**Background**

University groups test sensors and autopilot software in flight. They need a twin-propeller fixed-wing drone that one person can bring in an estate car, put together on a field and fly several times a day. They already own 14.8 V, 5,200 mAh battery packs, 138 x 43 x 33 mm and 512 g.

**Goals**

- Carry a 0.5 kg payload, up to 80 mm wide, 60 mm long and 50 mm high, without a change of trim, and hold it at 4 g.
- Fly for at least 12 minutes at about 16 m/s on one pack.
- Stall at 11 m/s or less.
- Withstand 4 g, and full control use up to 25 m/s.
- Take off from and land on mown grass, and steer on the ground.
- Measure airspeed clear of the propellers' wash. Keep the compass at least 150 mm from the motors' supply leads.
- Be easy to see against sky and grass.

**Constraints**

- Take-off mass with payload: 3.6 kg at most.
- Packed, no piece may exceed 1.4 x 0.9 x 0.45 m. One person rigs it in ten minutes.
- The battery is changed without tools.
- A person outside can cut the motors' supply while the controls stay live.
- The flight controller has M3 holes on a 30.5 mm square.
- Dry weather, 0 to 35 °C.
- Five aircraft a year. Materials, bought parts and outside work should stay under 1,500 euros each.
- The maker is a small drone workshop with composite lay-up, machining, woodworking, foam cutting and laser cutting. It has outside suppliers for mouldings, castings, sheet metal, printed parts and circuit boards.

# The design

I start with the mass. My budget is 2.4 kg without payload, but a first tally by groups comes nearer 2.75 kg. I therefore size everything at 3.25 kg with payload, a weight of 31.9 N.

At the limits of 3.6 kg and 11 m/s, with a lift coefficient of 1.2, the wing needs 2 x 35.3 / (1.225 x 121 x 1.2) = 0.40 m². A one-piece wing of 1.4 m would just fit the car, but it would need a 284 mm chord, an aspect ratio of 4.9 and no margin on the stall. I take 1,820 mm by 279 mm instead. That is 0.51 m² at an aspect ratio of 6.5, and it has to come apart.

**Where the wing comes apart**

A joint at the pod would put every motor lead through a plug that is pulled daily. I fix a 510 mm centre wing to the pod, with the motors on it, and joint the wing just outboard of them. Only a three-pin servo plug crosses each joint. The motors sit 231 mm from the middle. A 229 mm propeller then clears the 162 mm pod by 231 - 114.5 - 81 = 35 mm, and the nacelle ends against the joint rib.

At 4 g each outer panel lifts 46 N at its middle. The joint is a carbon tube, 13.9 x 12 mm, that slides 125 mm into a 16 x 14 mm centre spar.

- Panel tube at the joint: 46 N x 327 mm = 15 N m on 117 mm³, or 129 MPa.
- Centre spar at the pod's side, with the centre wing's own lift: about 24 N m on 166 mm³, or 145 MPa.

Carbon tube with mostly lengthwise fibres starts near 500 MPa, so both hold if the supplier confirms that lay-up. The spar runs straight across the aircraft, although the panels sweep back 1.7° and droop 1.3°, so the holes step from rib to rib and no angled joiner is needed. A 6 mm pin 105 mm behind the spar sets the incidence. One M3 screw, reached from below through the nacelle, locks each panel.

**Carrying the tail**

A stabiliser at boom height would lie across both propeller washes and close to the grass. On top of the fin its underside is about 50 mm above the propellers' upper tips. The price is that the fin and boom carry its load. With 572 x 184 mm of tail, 672 mm behind the wing (quarter chord to quarter chord), the tail volume is 0.105 x 0.672 / (0.508 x 0.279) = 0.50.

The boom is an 18 x 16 mm carbon tube. Under 25 N at the tail it sees 25 x 431 = 10.8 N m at the rear support, or 50 MPa. I would like to run it deep into the pod, but it would hit the wing spar. It stops at the pod's rear frame and is clamped there and again 153 mm further back. The clamps take 25 x 431 / 153 = 70 N and 95 N. Two plywood trusses carry the rear clamp, so the tail cone round them is only a fairing with a 0.8 mm wall.

**Power and controls**

Each motor is a 900 rpm/V outrunner on a three-blade 9 x 4.5 propeller. On a charged pack I expect 17 N at 29 A and 13,200 rpm. The shaft power is 0.29 N m x 1,382 rad/s = 400 W from 487 W. Together they give 34 N, a little over the weight. The 40 A speed controllers lie in the nacelles, in the cooling air from firewall to top vent.

The pack holds 77 Wh, of which I use 62. Twelve minutes then allow 310 W. A lift-to-drag ratio of 6 and a drive efficiency of 45% would need about 190 W.

Control loads at 25 m/s (383 Pa), with a hinge-moment coefficient of 0.25, are 0.08 N m at an aileron and 0.12 N m at the elevator. A 0.2 N m micro servo gives 0.2 and 0.24 N m there, so one type serves all four surfaces. Each servo is bolted to a hatch that comes off with two screws.

The supply forks on the power board. The motors draw 58 A through an 80 A blade fuse that is pulled from under the belly, and through a 100 A solid-state switch on the board. The switch conducts only while a red pull plug on the tail cone closes its control loop, so a pulled plug or a broken lead stops both motors. The controls have a 4 A fuse of their own on the other branch and stay live.

**What fills the pod**

The battery lies on the centreline and reaches into the nose, which brings the balance forward. A shoe ahead, a stop behind and a strap hold it in place. The 46 mm wide power board stands off-centre, partly beside the battery's tail, and ends 2 mm from the left side frame. The payload hatch is in the belly at the balance point, 85 mm behind the leading edge, so the payload changes the trim little. Between bearers and tray there is room for 72 x 100 x 65 mm. The airspeed probe's tip stands 310 mm ahead of the propellers, and the satellite and compass puck sits on the tail cone. Its cable lies in an open notch, so the rear lid lifts off freely.

A nose leg would need a strong mount in the thin nose and a steering drive of its own. I use a bought carbon arch with 67 mm wheels, bolted to a 6 mm plywood plate, and a tailwheel that the rudder turns through a spring wire. The main wheels stand well ahead of the balance point. That resists nosing over in grass, but leaves over a quarter of the weight on the tailwheel.

**Making five a year**

The cost aim rules out moulded composite shells, which need a good female tool for every skin. The pod's frames and the highly loaded ribs are laser-cut plywood, mostly 3 mm thick. The frames have tabs and slots, so they locate each other. Lightly loaded ribs are rigid foam sheet, about as light as balsa. The skins are the same foam, 2 mm on wing and tail and 3 mm on the pod, cut flat and formed warm. That asks for sections of arcs and straights with no double curvature. Leading edges, rear spars and control surfaces are sawn from strip, and notches in the leading edges and most rear spars space the ribs. Doubly curved pieces and most small fittings are printed in nylon powder, which needs no tool. Exposed skins get an orange coat.

The pod skeleton goes together first, then the boom and tail cone, the centre wing with its nacelles, the tail, the undercarriage and the nose. Board and battery go in through the top hatch, which magnets hold and two pegs centre. Panels and propellers follow, then the fuse, and the pull plug goes in last.

**Against the brief**

- Payload: size met, with room 100 mm wide, 72 mm long and 65 mm high for 80 x 60 x 50 mm. It hangs at the estimated balance point; trim to be tested. At 4 g it is 20 N on four M3 screws; strength to be tested.
- Endurance: to be tested.
- Stall: √(2 x 31.9 / (1.225 x 0.508 x 1.2)) = 9.2 m/s by estimate; to be tested.
- 4 g and 25 m/s: spars and boom hold 4 g on paper, and the servos 25 m/s. Full elevator at that speed can pull (25 / 9.2)² = 7.4 g before the wing stalls, or 268 MPa in the centre spar; spars, joints and payload mounts must still be worked out for it. Glued joints, and the lids' magnets against suction, are to be tested.
- Grass and ground steering: to be tested.
- Airspeed: met, 310 mm ahead of the propellers. Compass: met, about 200 mm from the nearest motor lead against 150 mm. The pull plug's lead passes nearer, but carries only the switch's control current.
- Visibility: orange skins above and below; to be tested at range.
- Take-off mass: 2.9 kg by budget, 3.25 kg by tally; not shown, as the tally is rough and leaves only 0.35 kg to 3.6 kg. The masses have to be summed part by part before release, and the first aircraft weighed.
- Packed size: met, within 1,400 x 900 x 450 mm. The body is about 1,250 x 690 x 360 mm on its wheels with propellers on, and a panel is 780 mm long with its spar.
- Rigging time: two screws; to be tested.
- Battery change without tools: met. Magnets hold the hatch, and strap and plug open by hand. The groups' 138 x 43 x 33 mm pack fits with about 1 mm of play.
- Motor cut-off with live controls: met. The hand at the fuse is only about 170 mm from the propellers, and a throttle that no longer answers would leave it beside running blades. The pull plug therefore stands on the tail cone, about 390 mm behind the propellers and 70 mm behind the wing, and is reached from behind the wing. The fuse is handled with the plug out. A solid-state switch can fail closed, so the plug is tried at idle before each flight; if the switch fails after that, only the fuse is left. This hazard stays open: it takes a second switch in series, which isn't in the model yet.
- Flight controller pattern: met, four M3 screws on a 30.5 mm square.
- Dry weather: the vents and belly slots suit it, and rule out rain. Temperature range to be tested.
- Cost: not costed; the parts list has yet to be priced against 1,500 euros. Flat-cut parts, one servo type and the absence of hard tooling serve it.

Two more weak spots are unsolved. The pack has no protection board, and the fuses and the controllers' low-voltage cut-off guard it only in part: the lead ahead of the fuses is unprotected, and the controls drain a pack left plugged in. It needs a fuse at the pack and a low-voltage alarm; the groups must be asked whether their packs may be so altered. The balance is an estimate until the first aircraft is weighed, and as the battery can shift by only about 1 mm, a correction would take ballast. The moments must be summed before the layout is released.

design.py (build123d, millimetres) builds the pieces and their assembly, and ends with product, the parts list, where each made piece names the folder of its shop programs. Part 1 of 4:

FILE: design.py
"""Twin-motor fixed-wing UAV with pod, boom and T-tail."""
import math
from collections import namedtuple
from functools import cache

from build123d import *


# Stations of the airframe: x forward from the wing's leading edge, y to the left, z up from the belly.

# ---- Stock and fits
PLY, THICK_PLY, BALSA, SHEETING = 3, 6, 3, 2
GLUE, PLAY, PRINT_PLAY = 0.05, 0.1, 0.2  # a side: bond line; in a laser-cut slot or hole; at a printed face
SHELL, SHELL_CORNER = 0.8, 0.6  # wall of nose and tail cone; their corners are rounder inside by so much, and so 1.4 thick: longerons
M2_CLEAR, M3_CLEAR, M4_CLEAR = 2.2, 3.4, 4.5
PILOT_22, PILOT_29, INSERT_HOLE = 1.7, 2.3, 4

# ---- Pod
POD_HALF, POD_HEIGHT, POD_END = 81, 147, 150
TOP_RADIUS, BELLY_RADIUS, SILL = 11, 6, 135
LID_SEAM, LID_GAP = -20, 0.3
SIDE_OUT = POD_HALF - BALSA
SIDE_IN = SIDE_OUT - PLY
FRAME_TOP = SILL - PLY
NOSE_SEAM = POD_END + THICK_PLY
MID_FRAME, GEAR_FRAME, BOOM_FRAME = LID_SEAM - PLY, 90, -303  # rear faces
BATTERY_Z, AVIONICS_Z = 40, 70  # undersides of the trays
BOOM_BEAM = 28  # top frame and avionics tray take the boom's moment over this width
PAYLOAD_X, PAYLOAD_HATCH, PAYLOAD_SCREWS = -85, (96, 100), (84, 76)  # in the belly, at the balance point
FRAME_TABS, GEAR_FRAME_TAB = ((22, 36), (92, 108)), (16, 32)  # heights
TOP_TABS = ((-125, -105), (18, 43), (110, 132))
BATTERY_TABS, REAR_TABS = ((5, 30), (108, 133)), ((-128, -108), (-62, -42))
STRINGER, STRINGER_END = 6, 130
SHELL_SCREW_X, SHELL_SCREW_Z, SHELL_SCREW_WELL = 140, 11, 10  # each in a notch round the belly's corner
LUG_WIDTH, LUG_HEIGHT, LUG_NOSE = 8, 8, 5
UPPER_LUG_Y, FLANGE = 40, 2
MAGNET_D, MAGNET_Y, MAGNET_IN = 5, 68, 10
NAIL_SLIT, DECK_GRIP = (-14, 142, 2), 30  # under each side of the hatch
PEG_X, PEG_Y, PEG_D, PEG_EAR, PEG_REACH, PEG_CONE = {"hatch": 96, "deck": -102}, 66, 10, 9, 9, 7  # two pointed pegs centre each lid
LIDS = {"hatch": (LID_SEAM + LID_GAP, POD_END - LID_GAP), "deck": (-POD_END + LID_GAP, LID_SEAM - LID_GAP)}
# Rows: x, half width, bottom, top, radius above, radius below
NOSE_ROWS = [(NOSE_SEAM, POD_HALF, 0, POD_HEIGHT, TOP_RADIUS, BELLY_RADIUS), (187, 79, 1, 146, 11, 8), (218, 71, 7.5, 141, 11, 10), (249, 57, 24, 131, 11, 10),
             (280, 34.5, 54.5, 115, 10, 10), (311, 4.5, 90.5, 99.5, 3.5, 3.5)]
CONE_END, CONE_SLOPE = -412, 5.5
CONE_ROWS = [(x, half, bottom, POD_HEIGHT + (x + POD_END) * math.tan(math.radians(CONE_SLOPE)), TOP_RADIUS if half > 30 else 8, below)
             for x, half, bottom, below in ((-POD_END, POD_HALF, 0, BELLY_RADIUS), (-202, 77, 2.5, 8), (-255, 69, 13, 10), (-307, 56, 34, 10), (-360, 38, 58, 10), (CONE_END, 16, 78, 8))]
PITOT_D, PITOT_Z, PITOT_TIP, PITOT_LENGTH = 4, 95, 352, 76
PUCK_X, PUCK_D, PUCK_HEIGHT, PUCK_CABLE_X, PUCK_NOTCH = -286, 36, 14, -155, 5
PULL_AT, PULL_D, PULL_FLANGE, PULL_DEPTH, PULL_BORE = (-350, 18), 12, 17, 13, 8  # the motors' pull plug, behind the wing and beside the boom

# ---- Wing. A flank is its arcs from the nose on: radius, and slope at the arc's end.
WING_Z, JOINT_Y, TIP_Y = 116.5, 255, 910
SWEEP, ANHEDRAL = 1.7, 1.3
WING_UPPER, WING_LOWER = ((6, 45), (30, 24), (120, 8), (360, -9.5)), ((6, 32), (24, 9), (130, -2))
TAIL_FLANK = ((4, 33), (20, 12), (170, -4))
LAND = 3  # straight between two arcs
WING_DEPTH, TAIL_DEPTH = 231, 136  # nose to the rear spar's back
WING_REAR_SPAR, TAIL_REAR_SPAR = 12, 10
LEADING_EDGE, NOTCH = 10, 2.5  # depth of the nose strip, and of the notches that space the ribs
SPAR_X, SPAR_V, CENTRE_SPAR_D, CENTRE_SPAR_BORE = -85, 2.5, 16, 14
PANEL_SPAR_D, PANEL_SPAR_BORE, PANEL_SPAR_SPAN, LEAD_IN = CENTRE_SPAR_BORE - PLAY, 12, (130, 730), 0.5  # ground to slide in the centre spar
TUBE_D, FRONT_TUBE, PIN_AT, PIN_SPAN, PIN_TIP = 6, (-35, 3), (-190, 3), (205, 380), 9
POWER_WAY, POWER_SLOT, SIGNAL_WAY, WAY_D = (-63, 5), (20, 12), (-112, 4), 14  # cable ways in the centre wing; the slot passes an XT60 plug
LIGHT_RIBS, CENTRE_RIB = (POD_HALF, 144), 207  # inner faces
PANEL_RIBS, OUTER_RIB = (115, 222, 328, 433), 545  # along the panel
PANEL_LENGTH = TIP_Y - JOINT_Y - 2 * PLY
AILERON_SPAN = (270, 661)  # along the panel
AILERON_ROD_Y, AILERON_HINGES = 483, (300, 410, 525, 635)
WING_PLUG = (12, 7, 10)  # 3-pin plug at 2.54 pitch in its holder

# ---- Control surfaces and their linkages
FLAP_CHORD, FLAP_THICK, EDGE_THICK, HINGE_GAP = 46, 12, 1.5, 1.6
HINGE_D, HINGE_SHANK, KNUCKLE = 2.5, 14, 3
HORN_HOLE, HORN_SEAT = (-3, -24), 7.4
Foot = namedtuple("Foot", "rear front half rows bolt_y")
HORN_FOOT, ELEVATOR_FOOT = Foot(-18, -4, 7, (-12,), 4), Foot(-22, -4, 11, (-7, -19), 8)  # two bolts, and four on the elevator
BLADE, HORN_BLADE, LINK_PIN, ROD_D, CLEVIS_LENGTH, ROD_SETBACK = 2, 1.8, 1.5, 2, 22, 14
SERVO_BODY, SERVO_WIDTH, SERVO_BELOW, SERVO_HOLES, SERVO_LUG = (-6.1, 16.7), 12.2, 17.5, (-8.7, 19.3), 2.2  # 13 g servo, screws 28 apart
SERVO_TOP, SPLINE_D, SPLINE_TOP, ARM_HOLES = 11, 4.8, 14.5, (24, 20, 16)
ARM_PLANE = SPLINE_TOP + BLADE / 2
ARM_SLOT, SERVO_POST = (26, 5), 3
SERVO_HATCH, HATCH_SCREWS, HATCH_GAP, HATCH_RIM = (-25, 15, -44, 4.5), ((-20, -4), (2, -40)), 0.3, 3  # from the arm, along x and along the shaft
WING_SERVO, TAIL_SERVO = (-77, -1.5), (-62, 0)

# ---- Nacelles and motors
MOTOR_Y, NACELLE_HALF, NACELLE_WALL, NACELLE_END = 231, 21, 1.5, -76
FIREWALL_X, MOTOR_V, FIREWALL_HEIGHT, DOWN_THRUST = -19, 6, 38, 2.5
FIREWALL_SCREWS, MOTOR_CIRCLE = (34, 30), 19  # motor base: 4 x M3 on a 19 mm circle
VENT = (-73, -51, 17)
NACELLE_PEGS, NACELLE_PEG = ((-25, 3), (-68, 17)), (6, 2.5)  # in the ribs on both sides; they set the thrust line
LOCK_X, LOCK_Y, LOCK_V, LOCK_TAB = -45, 14.5, -5, (13, 6)
LOCK_HOLE, LOCK_WASHER = 5, (9, 0.8)  # the screw floats 1 each way
BASE_WINDOW, PHASE_WAY = (10.5, 10, 16.2), 13  # width and radii of four windows in the motor's base; its leads leave by the top one
MOTOR_D, SHAFT_D, BEARING_Z, BELL_TOP, SHAFT_END = 36, 5, (2, 19), 39, 73
SHAFT_COLLAR = (9, 26.5)  # diameter and front face: the propeller's nut clamps against it
PROP_SPACER, HUB_D, HUB_LENGTH, PROP_ROOT, PROP_PITCH = 11, 13, 12, 24, 114  # 9 x 4.5 inch propeller, 5 mm bore
BLADE_ROWS = [(4.5, 7.5, 5), (18, 13, 3.6), (32, 19, 3), (46, 21, 2.6), (60, 20, 2.3), (73, 17.5, 2), (87, 14.5, 1.7), (101, 10.5, 1.4), (114.5, 6.5, 1)]  # radius, chord, thickness
PROP_CLOCK = {1: 3, -1: 2}
ESC_X, ESC_SIZE = -43, (36, 16, 7)

# ---- Boom and tail
BOOM_D, BOOM_Z, BOOM_SPAN = 18, 110, (-771, -146)
RAIL_Y, RAIL_TABS = 24, ((58, 74), (112, 127), (92, 120))  # two in the rear frame, one in the boom frame
RAIL_BAR, RAIL_NODES = 8, ((-153, 57), (-153, 127), (-208, 69), (-252, 123), (-297, 89), (-297, 122))  # a truss: each three nodes are a bay
WEB_FRONT, WEB_Z, WEB_NOTCH = -174, 122, (3, 7)  # two notches clear the heads of the rear clamp's upper screws
BOOM_KEY = (5, 3, 5)  # root, tip and length of a wedge in the fin root, which the boom's notched end is pushed onto
LEAD_WAY = (12, 7)  # passes a servo plug or its socket beside another lead
CLAMP_SCREWS, CLAMP_FLANGE, CLAMP_LENGTH, CLAMP_D, CLAMP_EAR, CLAMP_BOLT_X = (30, 26), 5, 19, 24, 16, 13
TAIL_X, STAB_Z, STAB_HALF = -696, 298, 286
FIN_FOOT, FIN_SKIN, FIN_LIP, FIN_WALL = 89, (136, 278), 5, 1.2
FIN_KEEL = [(5, 100), (-25, 99), (-42, FIN_FOOT), (-110, FIN_FOOT), (-124, 96), (-145, 96)]
TAIL_SPAR_X, TAIL_SPAR_D, REAR_POST_X, TAIL_WAY_X = -38, 8, -105, -93
MAIN_POST, REAR_POST = (121, 284), (102, 284)
STAB_RIBS, FIN_RIBS = (-210, -145, -78, 78, 145, 210), (168, 245)
STAB_BOLTS, STAB_SEAT, PEDESTAL, PEDESTAL_TOP, STAB_BLOCK_HALF = (-52, -118), 2, (-124, -46, 6.5), -5, 8
ELEVATOR_ROD_Y, ELEVATOR_HINGES = -18, (-250, -85, 85, 250)
RUDDER_SPAN, RUDDER_CHORD, RUDDER_ROD_Z, RUDDER_HINGES = (115, 280), 39, 186, (125, 198, 264)  # the lowest hinge sits in the fin root

# ---- Undercarriage
AXLE_X, AXLE_Z, WHEEL_D, TYRE_WIDTH, RIM_D, RIM_WIDTH = 173, -117.5, 67, 23, 27, 19
STRUT_HALF, STRUT_THICK, STRUT_TOP, STRUT_FOOT = 146, 3, (152, 182), 18
STRUT_BOW, STRUT_SLOPE, STRUT_KNEE, STRUT_RAMP = 108, 25, 50, 16
GEAR_HALF, GEAR_FRONT, GEAR_TAB = 50, 183, 20
GEAR_BOLTS = [(x, s * y) for x, y in ((164.5, 36), (174.5, 18)) for s in (-1, 1)]  # staggered for the blind nuts' flanges
WHEEL_BORE, SLEEVE_BORE, SLEEVE_COLLAR, SLEEVE_LENGTH, EDGE_BREAK = 6, 4.2, (10, 4), 23.5, 0.3
SLEEVE_D = WHEEL_BORE - 2 * PLAY
WHEEL_Y = STRUT_HALF + SLEEVE_COLLAR[1] + 0.2 + RIM_WIDTH / 2
SWIVEL_X = TAIL_X - TAIL_DEPTH - HINGE_GAP  # in line with the rudder's hinge, so that the wheel turns as far as the rudder
TRAIL, TAILWHEEL_Z, TAILWHEEL_D, TAILWHEEL_WIDTH = 14, 39, 32, 10
FORK_TOP, FORK_HALF, FORK_THICK, FORK_CROWN = 58, 7, 1, 12
STEM_D, STEM_COLLAR, STEM_SPIGOT, STEM_LENGTH, BARREL_LENGTH = 4, (9.5, 3), (2, 1.5), 33, 11
TILLER_HUB, TILLER_BORE, TILLER_SLOT, TILLER_GAP, TILLER_WIDTH, TILLER_THICK = (10, 6), 4.05, (14, 23), 2.5, 5, 1.5  # the slot lets the steering pin lean
TILLER_Z = FORK_TOP + STEM_COLLAR[1] + BARREL_LENGTH + 0.2
STEER_PIN_X, STEER_PIN_D, STEER_PIN_Z, STEER_BEND = -20, 1.4, 66, 3
HAIRPIN_X, HAIRPIN_Z, ANCHOR_X, ANCHOR_Z = -7, 100, -34, 114  # centre of the hairpin's turn, and the wire's upper end
SHOE_Z, SHOE_PEG = 96, (-21, 3.8, 10)  # the nylon shoe is the rudder's foot
BRACKET_FOOT, BRACKET_SCREWS = (-806, -772, 5, 4), (-777, -788)

# ---- Equipment
BATTERY, BATTERY_X, TONGUE = (138, 43, 33), 175, (220, 32)
STRAP, STRAP_X = (20, 1.2), 122
SHOE_WALL, SHOE_ROOM, SHOE_FLARE, BATTERY_STOP = 1, 1, (12, 3), (6, 40)
BOARD_SPAN, BOARD_WIDTH, BOARD_THICK, BOARD_CORNER, BOARD_AT = (-64, 52), 46, 1.6, 2, (65, 50)
BOARD_HOLES = [(x, y) for x in (-59, 15.5, 47) for y in (-18, 18)]
CONTROLLER_X, CONTROLLER_HOLES, SPACER = -85, 30.5, 6  # 30.5 mm flight controller pattern
RECEIVER_AT, RADIO_AT, AIRSPEED_AT = (-85, -52), (-70, 52), (122, -50)
HEADER_X, HEADER_Y = 47, 6
Plug = namedtuple("Plug", "width thick socket depth grip pitch hole")  # lengths of the socket, of the plug inside it and of its grip
XT90, XT60, MR60, PLUG_GRIP = Plug(22, 11, 18, 11, 14, 11, 4.8), Plug(16, 8, 13, 7, 9, 7.2, 4.5), Plug(19, 8, 14, 7, 10, 5.5, 0), 0.02
SOCKETS = {"battery": (XT90, 4, 0, 90), "fuse": (XT90, -15, 15, 0), "left": (XT60, -46.5, 0, 90), "right": (XT60, -57.5, 0, 90)}  # x, y and angle on the board; plus lies that way
FUSE_X, FUSE_HOLDER, FUSE_SEAT = 122, (34, 13, 23), 8
FUSE, FUSE_BLADE, FUSE_PITCH = (29.2, 8.9, 21.6), (8, 0.8, 12.7), 16.3  # MAXI blade fuse
SWITCH_SIZE, SWITCH_AT = (32, 24, 7), (-22, -7)  # the motors' switch, on the board between its sockets
BLIND_NUTS = {3: (4.2, 9, 2.8), 4: (5.5, 15, 5.5)}  # barrel, flange, length; M4 as DIN 1624

# On its three wheels the aircraft stands nose up.
BASE, DROP = AXLE_X - SWIVEL_X + TRAIL, TAILWHEEL_Z - AXLE_Z
STANCE = math.atan2(DROP, BASE) + math.asin((WHEEL_D - TAILWHEEL_D) / 2 / math.hypot(BASE, DROP))
BODY = Pos(0, 0, WHEEL_D / 2 - AXLE_X * math.sin(STANCE) - AXLE_Z * math.cos(STANCE)) * Rot(0, 0, -90) * Rot(0, -math.degrees(STANCE), 0)

SIDES = (1, -1)  # left, right
X, Y, Z = Vector(1, 0, 0), Vector(0, 1, 0), Vector(0, 0, 1)
CUT, KEEP = Mode.SUBTRACT, Mode.INTERSECT
UP = (Align.CENTER, Align.CENTER, Align.MIN)


# ======== Outlines: lists of (x, z, heading), joined by straights and arcs, with the inside on the left
def sin(a):
    return math.sin(math.radians(a))


def cos(a):
    return math.cos(math.radians(a))


def tan(a):
    return math.tan(math.radians(a))


def run(x, z, heading, *legs):
    """A leg is a straight's length, or an arc's (radius, angle)."""
    path = [(x, z, heading)]
    for leg in legs:
        if isinstance(leg, tuple):
            radius, after = leg[0], heading + leg[1]
            x, z, heading = x + radius * (sin(after) - sin(heading)), z - radius * (cos(after) - cos(heading)), after
        else:
            x, z = x + leg * cos(heading), z + leg * sin(heading)
        path.append((x, z, heading))
    return path


def flank(arcs, depth):
    legs, slope = [], 90
    for radius, after in arcs:
        legs, slope = [*legs, (radius, slope - after), LAND], after
    path = run(0, 0, 90, *legs[:-1])[1:]
    x, z, heading = path[-1]
    return [*path, (-depth, z + (x + depth) * tan(slope), heading)]


def aerofoil(upper, lower, depth):
    """The whole section; its lower and upper sheet; and the nose strip's face between them."""
    below, above = [(x, -z, 180 - h) for x, z, h in flank(lower, depth)][::-1], flank(upper, depth)
    low, high = (tuple((a + b) / 2 for a, b in zip(*land)) for land in (below[-2:], above[:2]))
    return namedtuple("Aerofoil", "whole lower upper nose depth")(below + above, [*below[:-1], low], [high, *above[1:]], [low, below[-1], above[0], high], depth)


def inset(path, by):
    return [(x - by * sin(h), z + by * cos(h), h) for x, z, h in path]


def edges_of(path):
    return [Edge.make_line(a[:2], b[:2]) if abs(a[2] - b[2]) < 1e-6 else Edge.make_tangent_arc(a[:2], (cos(a[2]), sin(a[2])), b[:2])
            for a, b in zip(path, path[1:])]


def filled(path):
    return Face(Wire([*edges_of(path), Edge.make_line(path[-1][:2], path[0][:2])]))


def band(path, thick):
    inner = inset(path, thick)
    return Face(Wire([*edges_of(path), *edges_of(inner), *(Edge.make_line(path[k][:2], inner[k][:2]) for k in (0, -1))]))


def heights(foil, x, by=0):
    """Bottom and top of the section at x."""
    found = [p.Y for e in edges_of(inset(foil.whole, by)) for p in e.find_intersection_points(Axis((x, 0, 0), (0, 1, 0)))]
    return min(found), max(found)


WING, TAIL = aerofoil(WING_UPPER, WING_LOWER, WING_DEPTH), aerofoil(TAIL_FLANK, TAIL_FLANK, TAIL_DEPTH)
WING_BACK = (WING.whole[0][1], WING.whole[-1][1])
HINGE_V = sum(WING_BACK) / 2
POD_PATH = run(-POD_HALF, SILL, -90, SILL - BELLY_RADIUS, (BELLY_RADIUS, 90), 2 * (POD_HALF - BELLY_RADIUS), (BELLY_RADIUS, 90), SILL - BELLY_RADIUS)
LID_LEG = POD_HEIGHT - TOP_RADIUS - SILL
LID_PATH = run(POD_HALF, SILL, 90, LID_LEG, (TOP_RADIUS, 90), 2 * (POD_HALF - TOP_RADIUS), (TOP_RADIUS, 90), LID_LEG)
FORK_LEG = FORK_TOP - TAILWHEEL_Z + 4
FORK_PATH = run(FORK_HALF, -FORK_LEG, 90, FORK_LEG - 2 * FORK_THICK, (2 * FORK_THICK, 90), 2 * (FORK_HALF - 2 * FORK_THICK), (2 * FORK_THICK, 90), FORK_LEG - 2 * FORK_THICK)


# ======== Places
def at(origin, z_dir=Z, x_dir=None):
    return Plane(origin=origin, z_dir=z_dir, x_dir=x_dir).location


def flipped(x=0, y=0, z=0):
    return at((x, y, z), -Z, X)


def spot(frame, x=0, y=0, z=0):
    return (frame * Pos(x, y, z)).position


def way(frame, direction):
    return spot(frame, *direction) - frame.position


def across(x):
    """A frame of the pod, its rear face at x."""
    return at((x, 0, 0), X, Y)


def along(y):
    """A rib or side, its middle at y."""
    return at((0, y + PLY / 2, 0), -Y, X)


def grid(dx, dy):
    return [(i * dx / 2, j * dy / 2) for i in SIDES for j in SIDES]


LENGTHWISE = Rot(0, 0, -90)  # for pieces whose section runs along the pod
CENTRE = Pos(0, 0, WING_Z)
PANEL = {s: Pos(0, s * (JOINT_Y + PLY), WING_Z) * Rot(0, 0, s * SWEEP) * Rot(-s * ANHEDRAL, 0, 0) for s in SIDES}
TIP = Pos(-PANEL_LENGTH * tan(SWEEP), 0, WING_Z - PANEL_LENGTH * tan(ANHEDRAL))
STAB = Pos(TAIL_X, 0, STAB_Z)
FIN = at((TAIL_X, 0, 0), Y, X)  # its span, y, points down
NACELLE = {s: CENTRE * Pos(0, s * MOTOR_Y, 0) for s in SIDES}
FIREWALL = at((FIREWALL_X, 0, MOTOR_V), (cos(DOWN_THRUST), 0, -sin(DOWN_THRUST)), Y)
MOTOR = {s: NACELLE[s] * FIREWALL * Pos(0, 0, PLY) for s in SIDES}
CLAMPS = [at((x, 0, BOOM_Z), -X, Y) for x in (-POD_END, BOOM_FRAME)]  # their y points down
SWIVEL = Pos(SWIVEL_X, 0, FORK_TOP)
TAILWHEEL = at((SWIVEL_X - TRAIL, 0, TAILWHEEL_Z), Y, X)
AXLE = {s: at((AXLE_X, s * STRUT_HALF, AXLE_Z), s * Y, X) for s in SIDES}
PUCK = Pos(PUCK_X, 0, POD_HEIGHT + (PUCK_X + POD_END) * tan(CONE_SLOPE)) * Rot(0, -CONE_SLOPE, 0)
PULL = Pos(*PULL_AT, POD_HEIGHT + (PULL_AT[0] + POD_END) * tan(CONE_SLOPE)) * Rot(0, -CONE_SLOPE, 0)
BOARD = Pos(*BOARD_AT, BATTERY_Z + PLY + SPACER)
SOCKET_SEATS = {name: Pos(x, y, BOARD_THICK) * Rot(0, 0, angle) for name, (_, x, y, angle) in SOCKETS.items()}
BOARD_POSTS = [(BOARD_AT[0] + x, BOARD_AT[1] + y) for x, y in BOARD_HOLES]
CONTROLLER_POSTS = [(CONTROLLER_X + x, y) for x, y in grid(CONTROLLER_HOLES, CONTROLLER_HOLES)]
POSTS = [Pos(x, y, z + PLY) for spots, z in ((BOARD_POSTS, BATTERY_Z), (CONTROLLER_POSTS, AVIONICS_Z)) for x, y in spots]
PAYLOAD_BOLTS = [(PAYLOAD_X + x, y) for x, y in grid(*PAYLOAD_SCREWS)]
PEGS = {lid: [(x, s * PEG_Y) for s in SIDES] for lid, x in PEG_X.items()}
ESC = {s: NACELLE[s] * Pos(ESC_X, 0, MOTOR_V - FIREWALL_HEIGHT / 2 + NACELLE_WALL) for s in SIDES}
PHASE_SEAT = at((ESC_SIZE[0] / 2, 0, ESC_SIZE[2] + MR60.thick / 2), -X, Y)
MAGNETS = {lid: [(x, s * MAGNET_Y) for x in (a + MAGNET_IN, b - MAGNET_IN) for s in SIDES] for lid, (a, b) in LIDS.items()}


def hatch_seats(foil, servo_x):
    return [(servo_x + x, y, round(heights(foil, servo_x + x)[0] + 0.5, 1)) for x, y in HATCH_SCREWS]


def horn_bolts(foot):
    return [(x, s * foot.bolt_y) for x in foot.rows for s in SIDES]


class Control(namedtuple("Control", "name frame foil servo_at hinge_at rod_y facing hinges throw reach foot", defaults=[HORN_FOOT])):
    """A surface with its servo and linkage. The linkage lies under its frame's x-y plane, at rod_y; the servo's shaft points along facing * y."""

    @property
    def hinge(self):
        return self.frame * Pos(self.hinge_at[0], 0, self.hinge_at[1])

    @property
    def horn(self):
        return self.hinge * Pos(0, self.rod_y, 0)

    @property
    def bay(self):
        return self.frame * Pos(0, self.rod_y, 0)

    @property
    def hatch_screws(self):
        return [self.bay * flipped(x, self.facing * y, z) for x, y, z in hatch_seats(self.foil, self.servo_at[0])]

    @property
    def servo(self):
        return self.frame * at((self.servo_at[0], self.rod_y - self.facing * ARM_PLANE, self.servo_at[1]), self.facing * Y, -X)

    @property
    def arm(self):
        return self.servo * Rot(0, 0, -90 * self.facing)

    @property
    def ends(self):
        return spot(self.arm, self.reach, 0, ARM_PLANE), spot(self.horn, HORN_HOLE[0], 0, HORN_HOLE[1])

    @property
    def leverage(self):
        return -HORN_HOLE[1] / self.reach

    @property
    def clevises(self):
        a, b = self.ends
        return [at(p, way(self.frame, Y), (q - p).normalized()) for p, q in ((a, b), (b, a))]

    @property
    def rod_length(self):
        a, b = self.ends
        return round((a - b).length - 2 * ROD_SETBACK)


TAIL_HINGE = (-TAIL_DEPTH - HINGE_GAP, 0)
CONTROLS = [*(Control(f"{name} aileron", PANEL[s], WING, WING_SERVO, (-WING_DEPTH - HINGE_GAP, HINGE_V), s * AILERON_ROD_Y, s, [s * y for y in AILERON_HINGES], 20, ARM_HOLES[0])
              for name, s in (("left", 1), ("right", -1))),
            Control("elevator", STAB, TAIL, TAIL_SERVO, TAIL_HINGE, ELEVATOR_ROD_Y, 1, ELEVATOR_HINGES, 20, ARM_HOLES[1], ELEVATOR_FOOT),
            Control("rudder", FIN, TAIL, TAIL_SERVO, TAIL_HINGE, -RUDDER_ROD_Z, 1, [-z for z in RUDDER_HINGES], 25, ARM_HOLES[1])]
LEFT, RIGHT, ELEVATOR, RUDDER = CONTROLS


# ======== Features
def pane(x0, x1, y0, y1, radius=0, mode=CUT):
    with Locations(((x0 + x1) / 2, (y0 + y1) / 2)):
        if radius:
            RectangleRounded(abs(x1 - x0), abs(y1 - y0), radius, mode=mode)
        else:
            Rectangle(abs(x1 - x0), abs(y1 - y0), mode=mode)


def slot(x0, x1, y0, y1):
    """The room for a tab of these sizes."""
    pane(min(x0, x1) - PLAY, max(x0, x1) + PLAY, min(y0, y1) - PLAY, max(y0, y1) + PLAY)


def holes(d, *spots):
    with Locations(*spots):
        Circle(d / 2, mode=CUT)


def oval(size, *centre):
    with Locations(centre):
        SlotOverall(*size, mode=CUT)


def block(x0, x1, y0, y1, z0, z1, mode=Mode.ADD):
    with Locations(((x0 + x1) / 2, (y0 + y1) / 2, (z0 + z1) / 2)):
        Box(abs(x1 - x0), abs(y1 - y0), abs(z1 - z0), mode=mode)


def barrel(d, start, direction, length, mode=Mode.ADD):
    with Locations(at(start, direction)):
        Cylinder(d / 2, length, align=UP, mode=mode)


def drilled(d, start, direction, depth):
    """A blind hole with the drill's point."""
    barrel(d, start, direction, depth, CUT)
    with Locations(at(Vector(start) + direction * depth, direction)):
        Cone(d / 2, 0, d / 2 / tan(59), align=UP, mode=CUT)


def turned(*outline):
    """Revolves (radius, z) corners about z."""
    with BuildSketch(Plane.XZ) as half:
        Polygon(*outline, align=None)
    revolve(half.sketch, Axis.Z)


def prism(face, y0, y1, mode=Mode.ADD):
    """Extrudes an (x, z) section along y."""
    extrude(Plane.XZ.offset(-min(y0, y1)) * face, abs(y1 - y0), dir=Y, mode=mode)


def polygon(*corners):
    return Face(Wire.make_polygon(corners))


def plate(sketch, thick=PLY):
    with BuildPart() as part:
        extrude(sketch.sketch, thick, dir=Z)
    return part.part


def mirrored(left):
    with BuildPart() as part:
        add(left)
        mirror(about=Plane.XZ, mode=Mode.REPLACE)
    return part.part


def wing_holes():
    """The round holes from the pod into the centre wing: diameter, x, z."""
    return [(d, x, WING_Z + v) for d, (x, v) in ((CENTRE_SPAR_D + 2 * PLAY, (SPAR_X, SPAR_V)), (TUBE_D + 2 * PLAY, FRONT_TUBE), (WAY_D, SIGNAL_WAY))]


def make_side_frame():
    with BuildSketch() as side:
        pane(-POD_END, POD_END, BELLY_RADIUS, FRAME_TOP, mode=Mode.ADD)
        for z0, z1 in FRAME_TABS:
            pane(POD_END, NOSE_SEAM, z0, z1, mode=Mode.ADD)
            slot(-POD_END, -POD_END + PLY, z0, z1)
            slot(MID_FRAME, MID_FRAME + PLY, z0, z1)
        for x0, x1 in TOP_TABS:
            pane(x0, x1, FRAME_TOP, SILL, mode=Mode.ADD)
        slot(GEAR_FRAME, GEAR_FRAME + PLY, *GEAR_FRAME_TAB)
        for tabs, z in ((BATTERY_TABS, BATTERY_Z), (REAR_TABS, AVIONICS_Z)):
            for x0, x1 in tabs:
                slot(x0, x1, z, z + PLY)
        for window in ((-132, -29, 13, 65), (-140, -29, 78, 106), (-14, 84, 13, 35), (99, 133, 14, 35)):
            pane(*window, 6)
        for corners in (((-11, 51), (124, 51), (-11, 116)), ((141, 58), (141, 123), (6, 123))):  # a diagonal brace stays between
            with BuildSketch(mode=CUT) as window:
                Polygon(*corners, align=None)
                fillet(window.vertices(), 4)
        for d, x, z in wing_holes():
            holes(d, (x, z))
        oval(POWER_SLOT, POWER_WAY[0], WING_Z + POWER_WAY[1])
        holes(3.2, *[(s * SHELL_SCREW_X, SHELL_SCREW_Z) for s in SIDES])
    return plate(side)


def shell_sockets():
    room = LUG_WIDTH / 2 + PRINT_PLAY
    for s in SIDES:
        slot(s * (SIDE_IN - 2 * room), s * SIDE_IN, SHELL_SCREW_Z - room, SHELL_SCREW_Z + room)
        slot(s * UPPER_LUG_Y - room, s * UPPER_LUG_Y + room, FRAME_TOP - 2 * room, FRAME_TOP)


def bulkhead(top, tabs):
    """A frame between the sides, with its tabs."""
    pane(-SIDE_IN, SIDE_IN, BALSA, top, mode=Mode.ADD)
    for z0, z1 in tabs:
        pane(-SIDE_OUT, SIDE_OUT, z0, z1, mode=Mode.ADD)


def stringer_notches():
    for s in SIDES:
        slot(s * (SIDE_IN - STRINGER), s * SIDE_IN, BALSA, BALSA + STRINGER)


def clamp_holes():
    holes(BOOM_D + 0.4, (0, BOOM_Z))
    holes(3.2, *[(y, BOOM_Z + z) for y, z in grid(*CLAMP_SCREWS)])


def pod_section(half, bottom, top, above, below):
    with BuildSketch() as section:
        pane(-half, half, bottom, top, mode=Mode.ADD)
        fillet(section.vertices().group_by(Axis.Y)[-1], above)
        fillet(section.vertices().group_by(Axis.Y)[0], below)
    return section.sketch


def make_front_frame():
    with BuildSketch() as frame:
        add(pod_section(*NOSE_ROWS[0][1:]))
        pane(-70, 70, BATTERY_Z, FRAME_TOP, 12)
        pane(-62, 62, 21, 33, 4)
        slot(-GEAR_HALF, GEAR_HALF, 0, BALSA + THICK_PLY - PLAY)
        for s in SIDES:
            for z0, z1 in FRAME_TABS:
                slot(s * (SIDE_OUT - 0.7 * THICK_PLY), s * SIDE_OUT, z0, z1)
        shell_sockets()
    return plate(frame, THICK_PLY)


def make_gear_frame():
    with BuildSketch() as frame:
        bulkhead(BATTERY_Z, [GEAR_FRAME_TAB])
        stringer_notches()
        slot(-GEAR_TAB, GEAR_TAB, BALSA, BALSA + THICK_PLY - PLAY)
        pane(-64, 64, 16, 33, 6)
    return plate(frame)


def make_mid_frame():
    with BuildSketch() as frame:
        bulkhead(FRAME_TOP, FRAME_TABS)
        stringer_notches()
        pane(-67, 67, 13, 34, 8)
        pane(-68, 68, BATTERY_Z + PLY, 124, 12)
    return plate(frame)


def make_rear_frame():
    with BuildSketch() as frame:
        bulkhead(FRAME_TOP, FRAME_TABS)
        clamp_holes()
        for s in SIDES:
            for z0, z1 in RAIL_TABS[:2]:
                slot(s * RAIL_Y, s * (RAIL_Y + PLY), z0, z1)
            pane(s * 35, s * 67, 58, 114, 8)
            pane(s * (SIDE_IN - LUG_WIDTH - 2 * PRINT_PLAY - PLAY), s * SIDE_OUT, 0, SHELL_SCREW_Z)
        pane(-62, 62, 17, 49, 10)
        pane(-16, 16, 58, 87, 8)
        shell_sockets()
    return plate(frame)


def peg_ears(spots, play):
    with Locations(*spots):
        Circle(PEG_EAR)
    holes(PEG_D + 2 * play, *spots)


def make_top_frame():
    with BuildSketch() as frame:
        pane(-POD_END, POD_END, -SIDE_OUT, SIDE_OUT, mode=Mode.ADD)
        pane(LID_SEAM + 6, SHELL_SCREW_X - 6, -68, 68, 18)
        pane(BOOM_BEAM - POD_END, LID_SEAM - 6, -68, 68, 18)
        holes(MAGNET_D + 2 * PLAY, *MAGNETS["hatch"], *MAGNETS["deck"])
        holes(3.2, *grid(2 * SHELL_SCREW_X, 2 * UPPER_LUG_Y))
        peg_ears([*PEGS["hatch"], *PEGS["deck"]], PRINT_PLAY)
        holes(7, *[(x, y) for x, y in BOARD_POSTS if y > BOARD_AT[1]])  # for the driver
        for s in SIDES:
            for x0, x1 in TOP_TABS:
                slot(x0, x1, s * SIDE_IN, s * SIDE_OUT)
    return plate(frame)


def tray(x0, x1, tabs):
    pane(x0, x1, -SIDE_IN, SIDE_IN, mode=Mode.ADD)
    for a, b in tabs:
        pane(a, b, -SIDE_OUT, SIDE_OUT, mode=Mode.ADD)


def make_battery_tray():
    with BuildSketch() as deck:
        tray(LID_SEAM, POD_END, BATTERY_TABS)
        pane(POD_END, TONGUE[0], -TONGUE[1], TONGUE[1], mode=Mode.ADD)
        pane(TONGUE[0], BATTERY_X + BATTERY[0] / 2 + SHOE_ROOM, -BATTERY[1] / 2, BATTERY[1] / 2, mode=Mode.ADD)
        for s in SIDES:
            pane(STRAP_X - STRAP[0] / 2 - 1, STRAP_X + STRAP[0] / 2 + 1, s * BATTERY[1] / 2, s * (BATTERY[1] / 2 + PLY), 1)
        holes(BLIND_NUTS[3][0], *BOARD_POSTS)
        for window in ((-13, 92, -19, 19), (111, 142, -14, 14), (182, 213, -20, 20), (223, 238, -13, 13), (-13, 43, -70, -27), (50, 104, -70, -27), (-13, -1, 27, 70), (14, 73, 27, 70),
                       (88, 104, 27, 70), (120, 143, 31, 68)):
            pane(*window, 5)
    return plate(deck)


def make_battery_shoe():
    """A flared pocket round the tongue's end. It holds the battery's nose ahead, aside and down."""
    mouth, end, (flare, wider) = TONGUE[0], BATTERY_X + BATTERY[0] / 2 + SHOE_ROOM, SHOE_FLARE
    half, top = (BATTERY[1] + SHOE_ROOM) / 2, BATTERY_Z + PLY + BATTERY[2] + SHOE_ROOM
    with BuildPart() as part:
        for wall, mode in ((SHOE_WALL, Mode.ADD), (0, CUT)):
            for x, more in ((mouth, wider), (mouth + flare, 0), (end + wall, 0)):
                with BuildSketch(across(x)):
                    pane(-half - more - wall, half + more + wall, BATTERY_Z - GLUE - wall, top + more + wall, mode=Mode.ADD)
            loft(ruled=True, mode=mode)
        block(end, end + SHOE_WALL, 8 - half, half - 8, BATTERY_Z + 11, top - 8, CUT)
    return part.part


def make_battery_stop():
    """The battery's tail drops in ahead of it."""
    with BuildSketch() as stop:
        pane(-BATTERY_STOP[0], 0, -BATTERY_STOP[1] / 2, BATTERY_STOP[1] / 2, 1, Mode.ADD)
    return plate(stop)


def make_avionics_tray():
    with BuildSketch() as deck:
        tray(-POD_END + PLY, MID_FRAME, REAR_TABS)
        holes(BLIND_NUTS[3][0], *CONTROLLER_POSTS)
        holes(22, (CONTROLLER_X, 0))
        aft = BOOM_BEAM + PLY - POD_END
        for window in ((-61, -29, -70, 35), (aft, -66, -40, -23), (aft, -66, 23, 38), (aft, -99, 44, 69), (-41, -29, 41, 69)):
            pane(*window, 5)
    return plate(deck)


def make_payload_bearer():
    (length, width), (dx, dy) = PAYLOAD_HATCH, PAYLOAD_SCREWS
    with BuildSketch() as bearer:
        pane(length / 2 - 2, MID_FRAME - PAYLOAD_X, -width / 2 - 4, width / 2 + 4, mode=Mode.ADD)
        for s in SIDES:
            pane(dx / 2 - 6, length / 2 + 6, s * dy / 2 - 7, s * dy / 2 + 7, 5, Mode.ADD)
            holes(BLIND_NUTS[3][0], (dx / 2, s * dy / 2))
    return plate(bearer)


def make_payload_hatch():
    with BuildSketch() as hatch:
        RectangleRounded(*[size - 2 * HATCH_GAP for size in PAYLOAD_HATCH], 3)
        holes(M3_CLEAR, *grid(*PAYLOAD_SCREWS))
        with GridLocations(38, 15, 2, 6):  # the payload is tied through these, and the cooling air leaves by them
            SlotOverall(28, 7, mode=CUT)
    return plate(hatch)


def make_gear_plate():
    with BuildSketch() as gear:
        pane(GEAR_FRAME + PLY, GEAR_FRONT, -GEAR_HALF, GEAR_HALF, mode=Mode.ADD)
        pane(GEAR_FRAME, GEAR_FRAME + PLY, -GEAR_TAB, GEAR_TAB, mode=Mode.ADD)
        holes(BLIND_NUTS[4][0], *GEAR_BOLTS)
        slot(FUSE_X - FUSE_HOLDER[0] / 2, FUSE_X + FUSE_HOLDER[0] / 2, -FUSE_HOLDER[1] / 2, FUSE_HOLDER[1] / 2)
        for s in SIDES:
            pane(101, 142, s * 20, s * 42, 6)
    return plate(gear, THICK_PLY)


def make_gear_pad():
    with BuildSketch() as pad:
        pane(POD_END, GEAR_FRONT, -GEAR_HALF, GEAR_HALF, mode=Mode.ADD)
        holes(M4_CLEAR, *GEAR_BOLTS)
    return plate(pad)


def make_boom_rail():
    front, rear = -POD_END, BOOM_FRAME + PLY
    with BuildSketch() as rail:
        Polygon((front, 52), (front, FRAME_TOP - 1), (rear, 126), (rear, 86), align=None)
        for z0, z1 in RAIL_TABS[:2]:
            pane(front, front + PLY, z0, z1, mode=Mode.ADD)
        pane(BOOM_FRAME, rear, *RAIL_TABS[2], mode=Mode.ADD)
        for bay in zip(RAIL_NODES, RAIL_NODES[1:], RAIL_NODES[2:]):
            with BuildSketch(mode=CUT) as window:
                add(polygon(*bay))
                offset(amount=-RAIL_BAR / 2, kind=Kind.INTERSECTION)
                fillet(window.vertices(), 3)
    return plate(rail)


def make_boom_web():
    """Joins the rails against side loads."""
    rear, (depth, width) = BOOM_FRAME + PLY, WEB_NOTCH
    with BuildSketch() as web:
        pane(rear, WEB_FRONT, -RAIL_Y, RAIL_Y, mode=Mode.ADD)
        with Locations(*[(rear + depth / 2, s * CLAMP_SCREWS[0] / 2) for s in SIDES]):
            Rectangle(depth, width, mode=CUT)
    return plate(web, BALSA)


def make_boom_frame():
    with BuildSketch() as frame:
        pane(-RAIL_Y - 8, RAIL_Y + 8, 84, 129, 4, Mode.ADD)
        clamp_holes()
        for s in SIDES:
            slot(s * RAIL_Y, s * (RAIL_Y + PLY), *RAIL_TABS[2])
    return plate(frame)


def make_stringer():
    with BuildPart() as part:
        prism(polygon(*[(x, z) for x, z in ((0, 0), (STRINGER, 0), (STRINGER, STRINGER), (0, STRINGER))]), -STRINGER_END, STRINGER_END)
    return part.part


def make_pod_skin():
    with BuildPart() as part:
        prism(band(POD_PATH, BALSA), -POD_END, POD_END)
        with BuildSketch(Plane.YZ) as side:
            for d, x, z in wing_holes():
                with Locations((x, z)):
                    Circle(d / 2)
            with Locations((POWER_WAY[0], WING_Z + POWER_WAY[1])):
                SlotOverall(*POWER_SLOT)
            pane(*NAIL_SLIT[:2], SILL - NAIL_SLIT[2], SILL, mode=Mode.ADD)
        extrude(side.sketch, POD_HALF, both=True, mode=CUT)
        for x, s in grid(2 * SHELL_SCREW_X, 2):
            block(s * (POD_HALF - BELLY_RADIUS), s * POD_HALF, x - SHELL_SCREW_WELL / 2, x + SHELL_SCREW_WELL / 2, 0, SHELL_SCREW_Z + SHELL_SCREW_WELL / 2, CUT)
        with BuildSketch() as openings:
            with Locations((0, FUSE_X)):
                Rectangle(FUSE_HOLDER[1], FUSE_HOLDER[0])
            with Locations((0, PAYLOAD_X)):
                RectangleRounded(*PAYLOAD_HATCH[::-1], 3)
            for x in (-8, 8):  # cooling air
                pane(x - 3, x + 3, 55, 80, mode=Mode.ADD)
        extrude(openings.sketch, BALSA, dir=Z, mode=CUT)
    return part.part


def make_hatch_skin():
    with BuildPart() as part:
        prism(band(LID_PATH, BALSA), *LIDS["hatch"])
    return part.part


def make_deck_skin():
    with BuildPart() as part:
        prism(band(LID_PATH, BALSA), *LIDS["deck"])
    return part.part


def lid_frame(lid):
    (x0, x1), half = LIDS[lid], SIDE_OUT - 0.3
    with BuildSketch() as frame:
        pane(x0, x1, -half, half, mode=Mode.ADD)
        pane(x0 + 5, x1 - 5, -71, 71, 26)
        holes(MAGNET_D + 2 * PLAY, *MAGNETS[lid])
        peg_ears(PEGS[lid], PLAY)
        if lid == "deck":
            pane(x1 - 5, x1, -DECK_GRIP / 2, DECK_GRIP / 2)
    return plate(frame, BALSA)


def make_hatch_frame():
    return lid_frame("hatch")


def make_deck_frame():
    return lid_frame("deck")


def make_lid_peg():
    r = PEG_D / 2
    with BuildPart() as part:
        turned((0, -PEG_REACH), (0.5, -PEG_REACH), (r, PEG_CONE - PEG_REACH), (r, BALSA), (r + 1, BALSA), (r + 1, BALSA + 1), (r - 1.5, BALSA + 1), (r - 1.5, -2), (0, -2))
    return part.part


def make_lid_former():
    with BuildSketch() as former:
        add(filled(inset(LID_PATH, BALSA + GLUE)))
        pane(-POD_HALF, POD_HALF, SILL, SILL + PLY)
    return plate(former, BALSA)


def hull(rows, wall=0):
    """Lofts the rows; with a wall, the room inside."""
    sections = []
    for k, (x, half, bottom, top, above, below) in enumerate(rows):
        a, b = rows[max(k - 1, 0)], rows[min(k + 1, len(rows) - 1)]
        side, floor, roof = (wall * math.hypot(1, (b[i] - a[i]) / (b[0] - a[0])) for i in (1, 2, 3))
        radii = (min(r + SHELL_CORNER, 0.8 * (half - side)) if wall else r for r in (above, below))
        sections.append(across(x) * pod_section(half - side, bottom + floor, top - roof, *radii).face().outer_wire())
    return Solid.make_loft(sections)


def shell_mounts(face, toward):
    """Four lugs reach from a shell's flange into the pod: two are screwed through the sides, two through the top frame."""
    screw_x = -toward * SHELL_SCREW_X
    with BuildPart(mode=Mode.PRIVATE) as lug:
        block(SHELL_SCREW_X - abs(face) - FLANGE, LUG_NOSE, -LUG_WIDTH / 2, LUG_WIDTH / 2, -LUG_HEIGHT - PRINT_PLAY, -PRINT_PLAY)
        chamfer(lug.edges().group_by(Axis.X)[-1], 0.8)
        Hole(PILOT_29 / 2)
    for s in SIDES:
        add(at((screw_x, s * SIDE_IN, SHELL_SCREW_Z), s * Y, toward * X) * lug.part)
        add(at((screw_x, s * UPPER_LUG_Y, FRAME_TOP), Z, toward * X) * lug.part)


def shell_opening():
    """What a flange leaves open."""
    with BuildSketch() as opening:
        pane(-75, 75, 19, FRAME_TOP - LUG_HEIGHT - 3, 6, Mode.ADD)
        pane(-62, 62, 7, 30, 6, Mode.ADD)
        pane(-33, 33, 60, POD_HEIGHT - 7, 6, Mode.ADD)
    return opening.sketch


def make_nose():
    tip = NOSE_ROWS[-1][0]
    with BuildPart() as room:
        add(hull(NOSE_ROWS, SHELL))
        block(NOSE_SEAM + FLANGE, tip - 14, -POD_HALF, POD_HALF, 0, POD_HEIGHT, KEEP)
    with BuildPart() as part:
        add(hull(NOSE_ROWS))
        add(room.part, mode=CUT)
        extrude(across(NOSE_SEAM) * shell_opening(), FLANGE + 1, dir=X, mode=CUT)
        block(NOSE_SEAM, GEAR_FRONT + 0.4, -GEAR_HALF - 0.4, GEAR_HALF + 0.4, -1, 19, CUT)
        barrel(PITOT_D + 2 * PRINT_PLAY, (tip - 20, 0, PITOT_Z), X, 20, CUT)
        shell_mounts(NOSE_SEAM, -1)
    return part.part


def make_tail_cone():
    with BuildPart() as room:
        add(hull(CONE_ROWS, SHELL))
        block(CONE_END + 2 * FLANGE, -POD_END - FLANGE, -POD_HALF, POD_HALF, 0, POD_HEIGHT, KEEP)
    with BuildPart() as part:
        add(hull(CONE_ROWS))
        add(room.part, mode=CUT)
        extrude(across(-POD_END) * shell_opening(), FLANGE + 1, dir=-X, mode=CUT)
        barrel(BOOM_D + 3, (CONE_END + 1, 0, BOOM_Z), -X, 8)
        barrel(BOOM_D + 0.8, (CONE_END + 5, 0, BOOM_Z), -X, 14, CUT)
        with BuildSketch(across(CONE_END)), Locations((0, BOOM_Z - 17)):  # the tail's leads and their plugs
            RectangleRounded(*LEAD_WAY, 2)
        extrude(amount=2 * FLANGE + 1, mode=CUT)
        with BuildSketch(Plane.XY.offset(SILL)), Locations((PUCK_CABLE_X + PUCK_NOTCH, 0)):  # open ahead: the puck's cable is laid in, and leaves the deck free
            SlotCenterToCenter(2 * PUCK_NOTCH, PUCK_NOTCH)
        extrude(amount=POD_HEIGHT - SILL + 1, mode=CUT)
        barrel(PULL_D + 2 * PRINT_PLAY, spot(PULL, z=-4), way(PULL, Z), 8, CUT)
        shell_mounts(-POD_END, 1)
    return part.part


def make_boom_clamp():
    with BuildPart() as part:
        with BuildSketch():
            RectangleRounded(CLAMP_SCREWS[0] + 9, CLAMP_SCREWS[1] + 9, 4)
        extrude(amount=CLAMP_FLANGE)
        barrel(CLAMP_D, (0, 0, 0), Z, CLAMP_LENGTH)
        block(0, CLAMP_EAR + 4, -5, 5, CLAMP_FLANGE + 2, CLAMP_LENGTH)
        block(-4, 4, -CLAMP_D / 2, CLAMP_D / 2, CLAMP_FLANGE, CLAMP_LENGTH)  # seats of the cross bolt
        barrel(BOOM_D + 0.3, (0, 0, 0), Z, CLAMP_LENGTH, CUT)
        block(0, CLAMP_EAR + 4, -1.25, 1.25, CLAMP_FLANGE, CLAMP_LENGTH, CUT)
        block(4, CLAMP_EAR + 4, -CLAMP_D / 2, CLAMP_D / 2, CLAMP_FLANGE, CLAMP_FLANGE + 1, CUT)  # frees the jaws from the flange
        for x, y in grid(*CLAMP_SCREWS):
            barrel(6.5, (x, y, 0), Z, CLAMP_FLANGE + 2)
            barrel(PILOT_29, (x, y, 0), Z, CLAMP_FLANGE + 2, CUT)
        for x in (0, CLAMP_EAR):
            barrel(M3_CLEAR, (x, -CLAMP_D / 2, CLAMP_BOLT_X), Y, CLAMP_D, CUT)
        chamfer(part.edges().filter_by(GeomType.CIRCLE).group_by(Axis.Z)[-1].filter_by(lambda e: e.radius < CLAMP_D / 2), 0.6)
    return part.part


# ======== Ribs
def rib_blank(foil, rear, nose=LEADING_EDGE - NOTCH):
    """The section inside the sheeting, cut back by so much at each end."""
    add(filled(inset(foil.whole, SHEETING + GLUE)))
    pane(-foil.depth - 1, rear - foil.depth, -30, 30)
    pane(-nose, 1, -30, 30)


def rib_windows(foil, spans, web):
    for x0, x1 in spans:
        (a, b), (c, d) = heights(foil, x0, SHEETING), heights(foil, x1, SHEETING)
        with BuildSketch() as window:
            Polygon((x0, a + web), (x1, c + web), (x1, d - web), (x0, b - web), align=None)
            fillet(window.vertices(), 2)
        add(window.sketch, mode=CUT)


def crossing(x, v, station):
    """Where a tube that runs straight across the aircraft meets the panel's rib at that station."""
    p = spot(PANEL[1].inverse(), x, JOINT_Y + PLY + station, WING_Z + v)
    return p.X, p.Z

def joint_face():
    holes(TUBE_D + 2 * PLAY, PIN_AT)
    slot(LOCK_X - LOCK_TAB[0] / 2 - PRINT_PLAY, LOCK_X + LOCK_TAB[0] / 2 + PRINT_PLAY, LOCK_V - PRINT_PLAY, LOCK_V + LOCK_TAB[1] + PRINT_PLAY)
    slot(SIGNAL_WAY[0] - WING_PLUG[0] / 2, SIGNAL_WAY[0] + WING_PLUG[0] / 2, SIGNAL_WAY[1] - WING_PLUG[1] / 2, SIGNAL_WAY[1] + WING_PLUG[1] / 2)
    rib_windows(WING, [(-182, -123), (-222, -198)], 2)


def make_centre_rib():
    with BuildSketch() as rib:
        rib_blank(WING, WING_REAR_SPAR)
        for d, x, z in wing_holes()[:2]:
            holes(d, (x, z - WING_Z))
        oval(POWER_SLOT, *POWER_WAY)
        holes(NACELLE_PEG[0] + 2 * PLAY, *NACELLE_PEGS)
        holes(TUBE_D + 2 * PLAY, PIN_AT)
        rib_windows(WING, [(-140, -100), (-181, -145)], 4)
    return plate(rib)


def make_light_rib():
    return make_centre_rib()


def make_joint_rib():
    with BuildSketch() as rib:
        add(filled(WING.whole))
        holes(CENTRE_SPAR_D + 2 * PLAY, (SPAR_X, SPAR_V))
        holes(NACELLE_PEG[0] + 2 * PLAY, *NACELLE_PEGS)
        joint_face()
    return plate(rib)


def make_root_rib():
    with BuildSketch() as rib:
        add(filled(WING.whole))
        holes(PANEL_SPAR_D + 2 * PLAY, (SPAR_X, SPAR_V))
        rib_windows(WING, [(-30, -13), (-72, -60)], 2)
        joint_face()
    return plate(rib)


def panel_rib(station, pin=False):
    with BuildSketch() as rib:
        rib_blank(WING, WING_REAR_SPAR - NOTCH)
        holes(PANEL_SPAR_D + 2 * PLAY, crossing(SPAR_X, SPAR_V, station))
        if pin:
            holes(TUBE_D + 0.4, crossing(*PIN_AT, station))
        rib_windows(WING, [(-60, -24), (-138, -98 if station < PANEL_RIBS[-1] else -86), (-177, -144)], 4 if pin else 5)
    return plate(rib)


def make_panel_rib_a():
    return panel_rib(PANEL_RIBS[0], pin=True)


def make_panel_rib_b():
    return panel_rib(PANEL_RIBS[1])


def make_panel_rib_c():
    return panel_rib(PANEL_RIBS[2])


def make_panel_rib_d():
    return panel_rib(PANEL_RIBS[3])


def make_outer_rib():
    with BuildSketch() as rib:
        rib_blank(WING, WING_REAR_SPAR - NOTCH)
        rib_windows(WING, [(-64, -24), (-120, -72), (-177, -128)], 5)
    return plate(rib, BALSA)


def make_wing_tip():
    with BuildSketch() as rib:
        add(filled(WING.whole))
        holes(TUBE_D, (-190, 4))
    return plate(rib)


def make_tail_rib():
    with BuildSketch() as rib:
        rib_blank(TAIL, TAIL_REAR_SPAR - NOTCH)
        holes(TAIL_SPAR_D + 2 * PLAY, (TAIL_SPAR_X, 0))
        holes(TUBE_D + 2 * PLAY, (REAR_POST_X, 0))
        pane(TAIL_WAY_X - LEAD_WAY[0] / 2, TAIL_WAY_X + LEAD_WAY[0] / 2, -LEAD_WAY[1] / 2, LEAD_WAY[1] / 2, 2)
        rib_windows(TAIL, [(-82, -50)], 4)
    return plate(rib, BALSA)


def make_stabiliser_tip():
    with BuildSketch() as rib:
        add(filled(TAIL.whole))
    return plate(rib)


# ======== Sheeting
def hatch_outline(x, y, by=0):
    """A servo hatch's outline, drawn out through the section."""
    x0, x1, y0, y1 = SERVO_HATCH
    with BuildPart(mode=Mode.PRIVATE) as outline:
        with BuildSketch(Plane.XY.offset(-30)):
            pane(x + x0 - by, x + x1 + by, y + y0 - by, y + y1 + by, 3 + by, Mode.ADD)
        extrude(amount=30)
    return outline.part


def hatch_opening(control):
    add(hatch_outline(control.servo_at[0], control.rod_y, HATCH_GAP), mode=CUT)


def centre_skin(path):
    with BuildPart() as part:
        prism(band(path, SHEETING), POD_HALF, JOINT_Y - PLY)
        block(NACELLE_END, 1, MOTOR_Y - NACELLE_HALF, JOINT_Y, -30, 30, CUT)
    return part.part


def make_left_centre_top_skin():
    return centre_skin(WING.upper)


def make_left_centre_bottom_skin():
    return centre_skin(WING.lower)


def make_right_centre_top_skin():
    return mirrored(make_left_centre_top_skin())


def make_right_centre_bottom_skin():
    return mirrored(make_left_centre_bottom_skin())


def panel_prism(face):
    """Its ends lie in the line of flight."""
    prism(face, -5, PANEL_LENGTH + 15)
    for y, keep in ((JOINT_Y + PLY, Keep.TOP), (TIP_Y - PLY, Keep.BOTTOM)):
        split(bisect_by=Plane(PANEL[1].inverse() * at((0, y, 0), Y)), keep=keep)


def panel_skin(path, control=None):
    with BuildPart() as part:
        panel_prism(band(path, SHEETING))
        if control:
            hatch_opening(control)
    return part.part


def make_left_panel_top_skin():
    return panel_skin(WING.upper)


def make_left_panel_bottom_skin():
    return panel_skin(WING.lower, LEFT)


def make_right_panel_top_skin():
    return mirrored(make_left_panel_top_skin())


def make_right_panel_bottom_skin():
    return mirrored(make_left_panel_bottom_skin())


def make_stabiliser_top_skin():
    with BuildPart() as part:
        prism(band(TAIL.upper, SHEETING), PLY - STAB_HALF, STAB_HALF - PLY)
        for x in STAB_BOLTS:
            barrel(6.5, (x, 0, 0), Z, 20, CUT)
    return part.part


def make_stabiliser_bottom_skin():
    x0, x1, half = PEDESTAL
    with BuildPart() as part:
        prism(band(TAIL.lower, SHEETING), PLY - STAB_HALF, STAB_HALF - PLY)
        block(x0 - 0.5, x1 + 0.5, -half - 0.5, half + 0.5, -20, 0, CUT)
        hatch_opening(ELEVATOR)
    return part.part


def make_fin_left_skin():
    with BuildPart() as part:
        prism(band(TAIL.upper, SHEETING), -FIN_SKIN[1], -FIN_SKIN[0])
    return part.part


def make_fin_right_skin():
    with BuildPart() as part:
        prism(band(TAIL.lower, SHEETING), -FIN_SKIN[1], -FIN_SKIN[0])
        hatch_opening(RUDDER)
    return part.part


# ======== Leading edges: moulded strip, rebated for both skins
def notches(stations, half=PLY / 2):
    return [(y - half - PLAY, y + half + PLAY) for y in stations]


PANEL_NOTCHES = {s: notches([s * y for y in (*PANEL_RIBS, OUTER_RIB)]) for s in SIDES}
CENTRE_NOTCHES = notches([y + PLY / 2 for y in (*LIGHT_RIBS, CENTRE_RIB)])
STAB_NOTCHES = sorted(notches(STAB_RIBS) + notches([0], STAB_BLOCK_HALF))
FIN_NOTCHES = sorted(notches([-z for z in FIN_RIBS]))
CENTRE_EDGE_SPAN, STAB_SPAN, FIN_SPAN = (POD_HALF, MOTOR_Y - NACELLE_HALF), (PLY - STAB_HALF, STAB_HALF - PLY), (-FIN_SKIN[1], -FIN_SKIN[0])


def nose_section(foil):
    with BuildSketch() as section:
        add(filled(inset(foil.whole, SHEETING + GLUE)))
        add(band(foil.nose, SHEETING + 2 * GLUE))
        pane(-LEADING_EDGE, 1, -30, 30, mode=KEEP)
    return section.face()


def leading_edge(foil, span, gaps):
    with BuildPart() as part:
        if span:
            prism(nose_section(foil), *span)
        else:
            panel_prism(nose_section(foil))
        for y0, y1 in gaps:
            block(-LEADING_EDGE, NOTCH - LEADING_EDGE, y0, y1, -20, 20, CUT)
    return part.part


def make_centre_leading_edge():
    return leading_edge(WING, CENTRE_EDGE_SPAN, CENTRE_NOTCHES)


def make_left_leading_edge():
    return leading_edge(WING, None, PANEL_NOTCHES[1])


def make_right_leading_edge():
    return mirrored(make_left_leading_edge())


def make_stabiliser_leading_edge():
    return leading_edge(TAIL, STAB_SPAN, STAB_NOTCHES)


def make_fin_leading_edge():
    return leading_edge(TAIL, FIN_SPAN, FIN_NOTCHES)


# ======== Strips: rear spars, trailing edges and control surfaces. The tapered ones are cut from trailing-edge stock.
Strip = namedtuple("Strip", "section span holes notches", defaults=[()])  # a hole: diameter, start, direction, depth, blind; notches are in the front face


def spar_section(foil, width):
    by = SHEETING + GLUE
    (x0, z0, h0), (x1, z1, h1) = inset(foil.whole, by)[0], inset(foil.whole, by)[-1]
    back, front = -foil.depth, width - foil.depth
    return [(back, z0 + (back - x0) * tan(h0)), (front, z0 + (front - x0) * tan(h0)), (front, z1 + (front - x1) * tan(h1)), (back, z1 + (back - x1) * tan(h1))]


def hinge_seats(control, x, v, direction, depth, blind, span):
    return [(HINGE_D + GLUE, (x, y, v), direction, depth, blind) for y in control.hinges if span[0] < y < span[1]]


def rear_spar(foil, width, span, control=None, gaps=()):
    return Strip(spar_section(foil, width), span, hinge_seats(control, -foil.depth, control.hinge_at[1], X, width, False, span) if control else [], gaps)


def flap_half(x):
    """Half the thickness of a control surface, at x from its hinge."""
    return FLAP_THICK / 2 + (x + HINGE_GAP) * (FLAP_THICK - EDGE_THICK) / 2 / (FLAP_CHORD - HINGE_GAP)


def flap_section(chord):
    return [(x, s * flap_half(x)) for x, s in ((-chord, -1), (-HINGE_GAP, -1), (-HINGE_GAP, 1), (-chord, 1))]


def flap(control, span, chord=FLAP_CHORD, more=()):
    bolts = [(M2_CLEAR, (x, control.rod_y + y, FLAP_THICK / 2), -Z, FLAP_THICK, False) for x, y in horn_bolts(control.foot)]
    return Strip(flap_section(chord), span, [*hinge_seats(control, -HINGE_GAP, 0, -X, HINGE_SHANK, True, span), *bolts, *more])


EDGE_X, BACK_HALF = -FLAP_CHORD - HINGE_GAP, (WING_BACK[1] - WING_BACK[0]) / 2
EDGE_SECTION = [(EDGE_X, -EDGE_THICK / 2), (0, -BACK_HALF), (0, BACK_HALF), (EDGE_X, EDGE_THICK / 2)]
PANEL_START = round(WING_DEPTH * tan(SWEEP) + 0.3, 1)  # where the swept rear spar meets the root rib
PANEL_REAR = (PANEL_START, PANEL_START + PANEL_LENGTH - 0.5)
SHOE_HOLE = (SHOE_PEG[1] + 2 * PLAY, (SHOE_PEG[0], -RUDDER_SPAN[0], 0), -Y, SHOE_PEG[2] + 1, True)
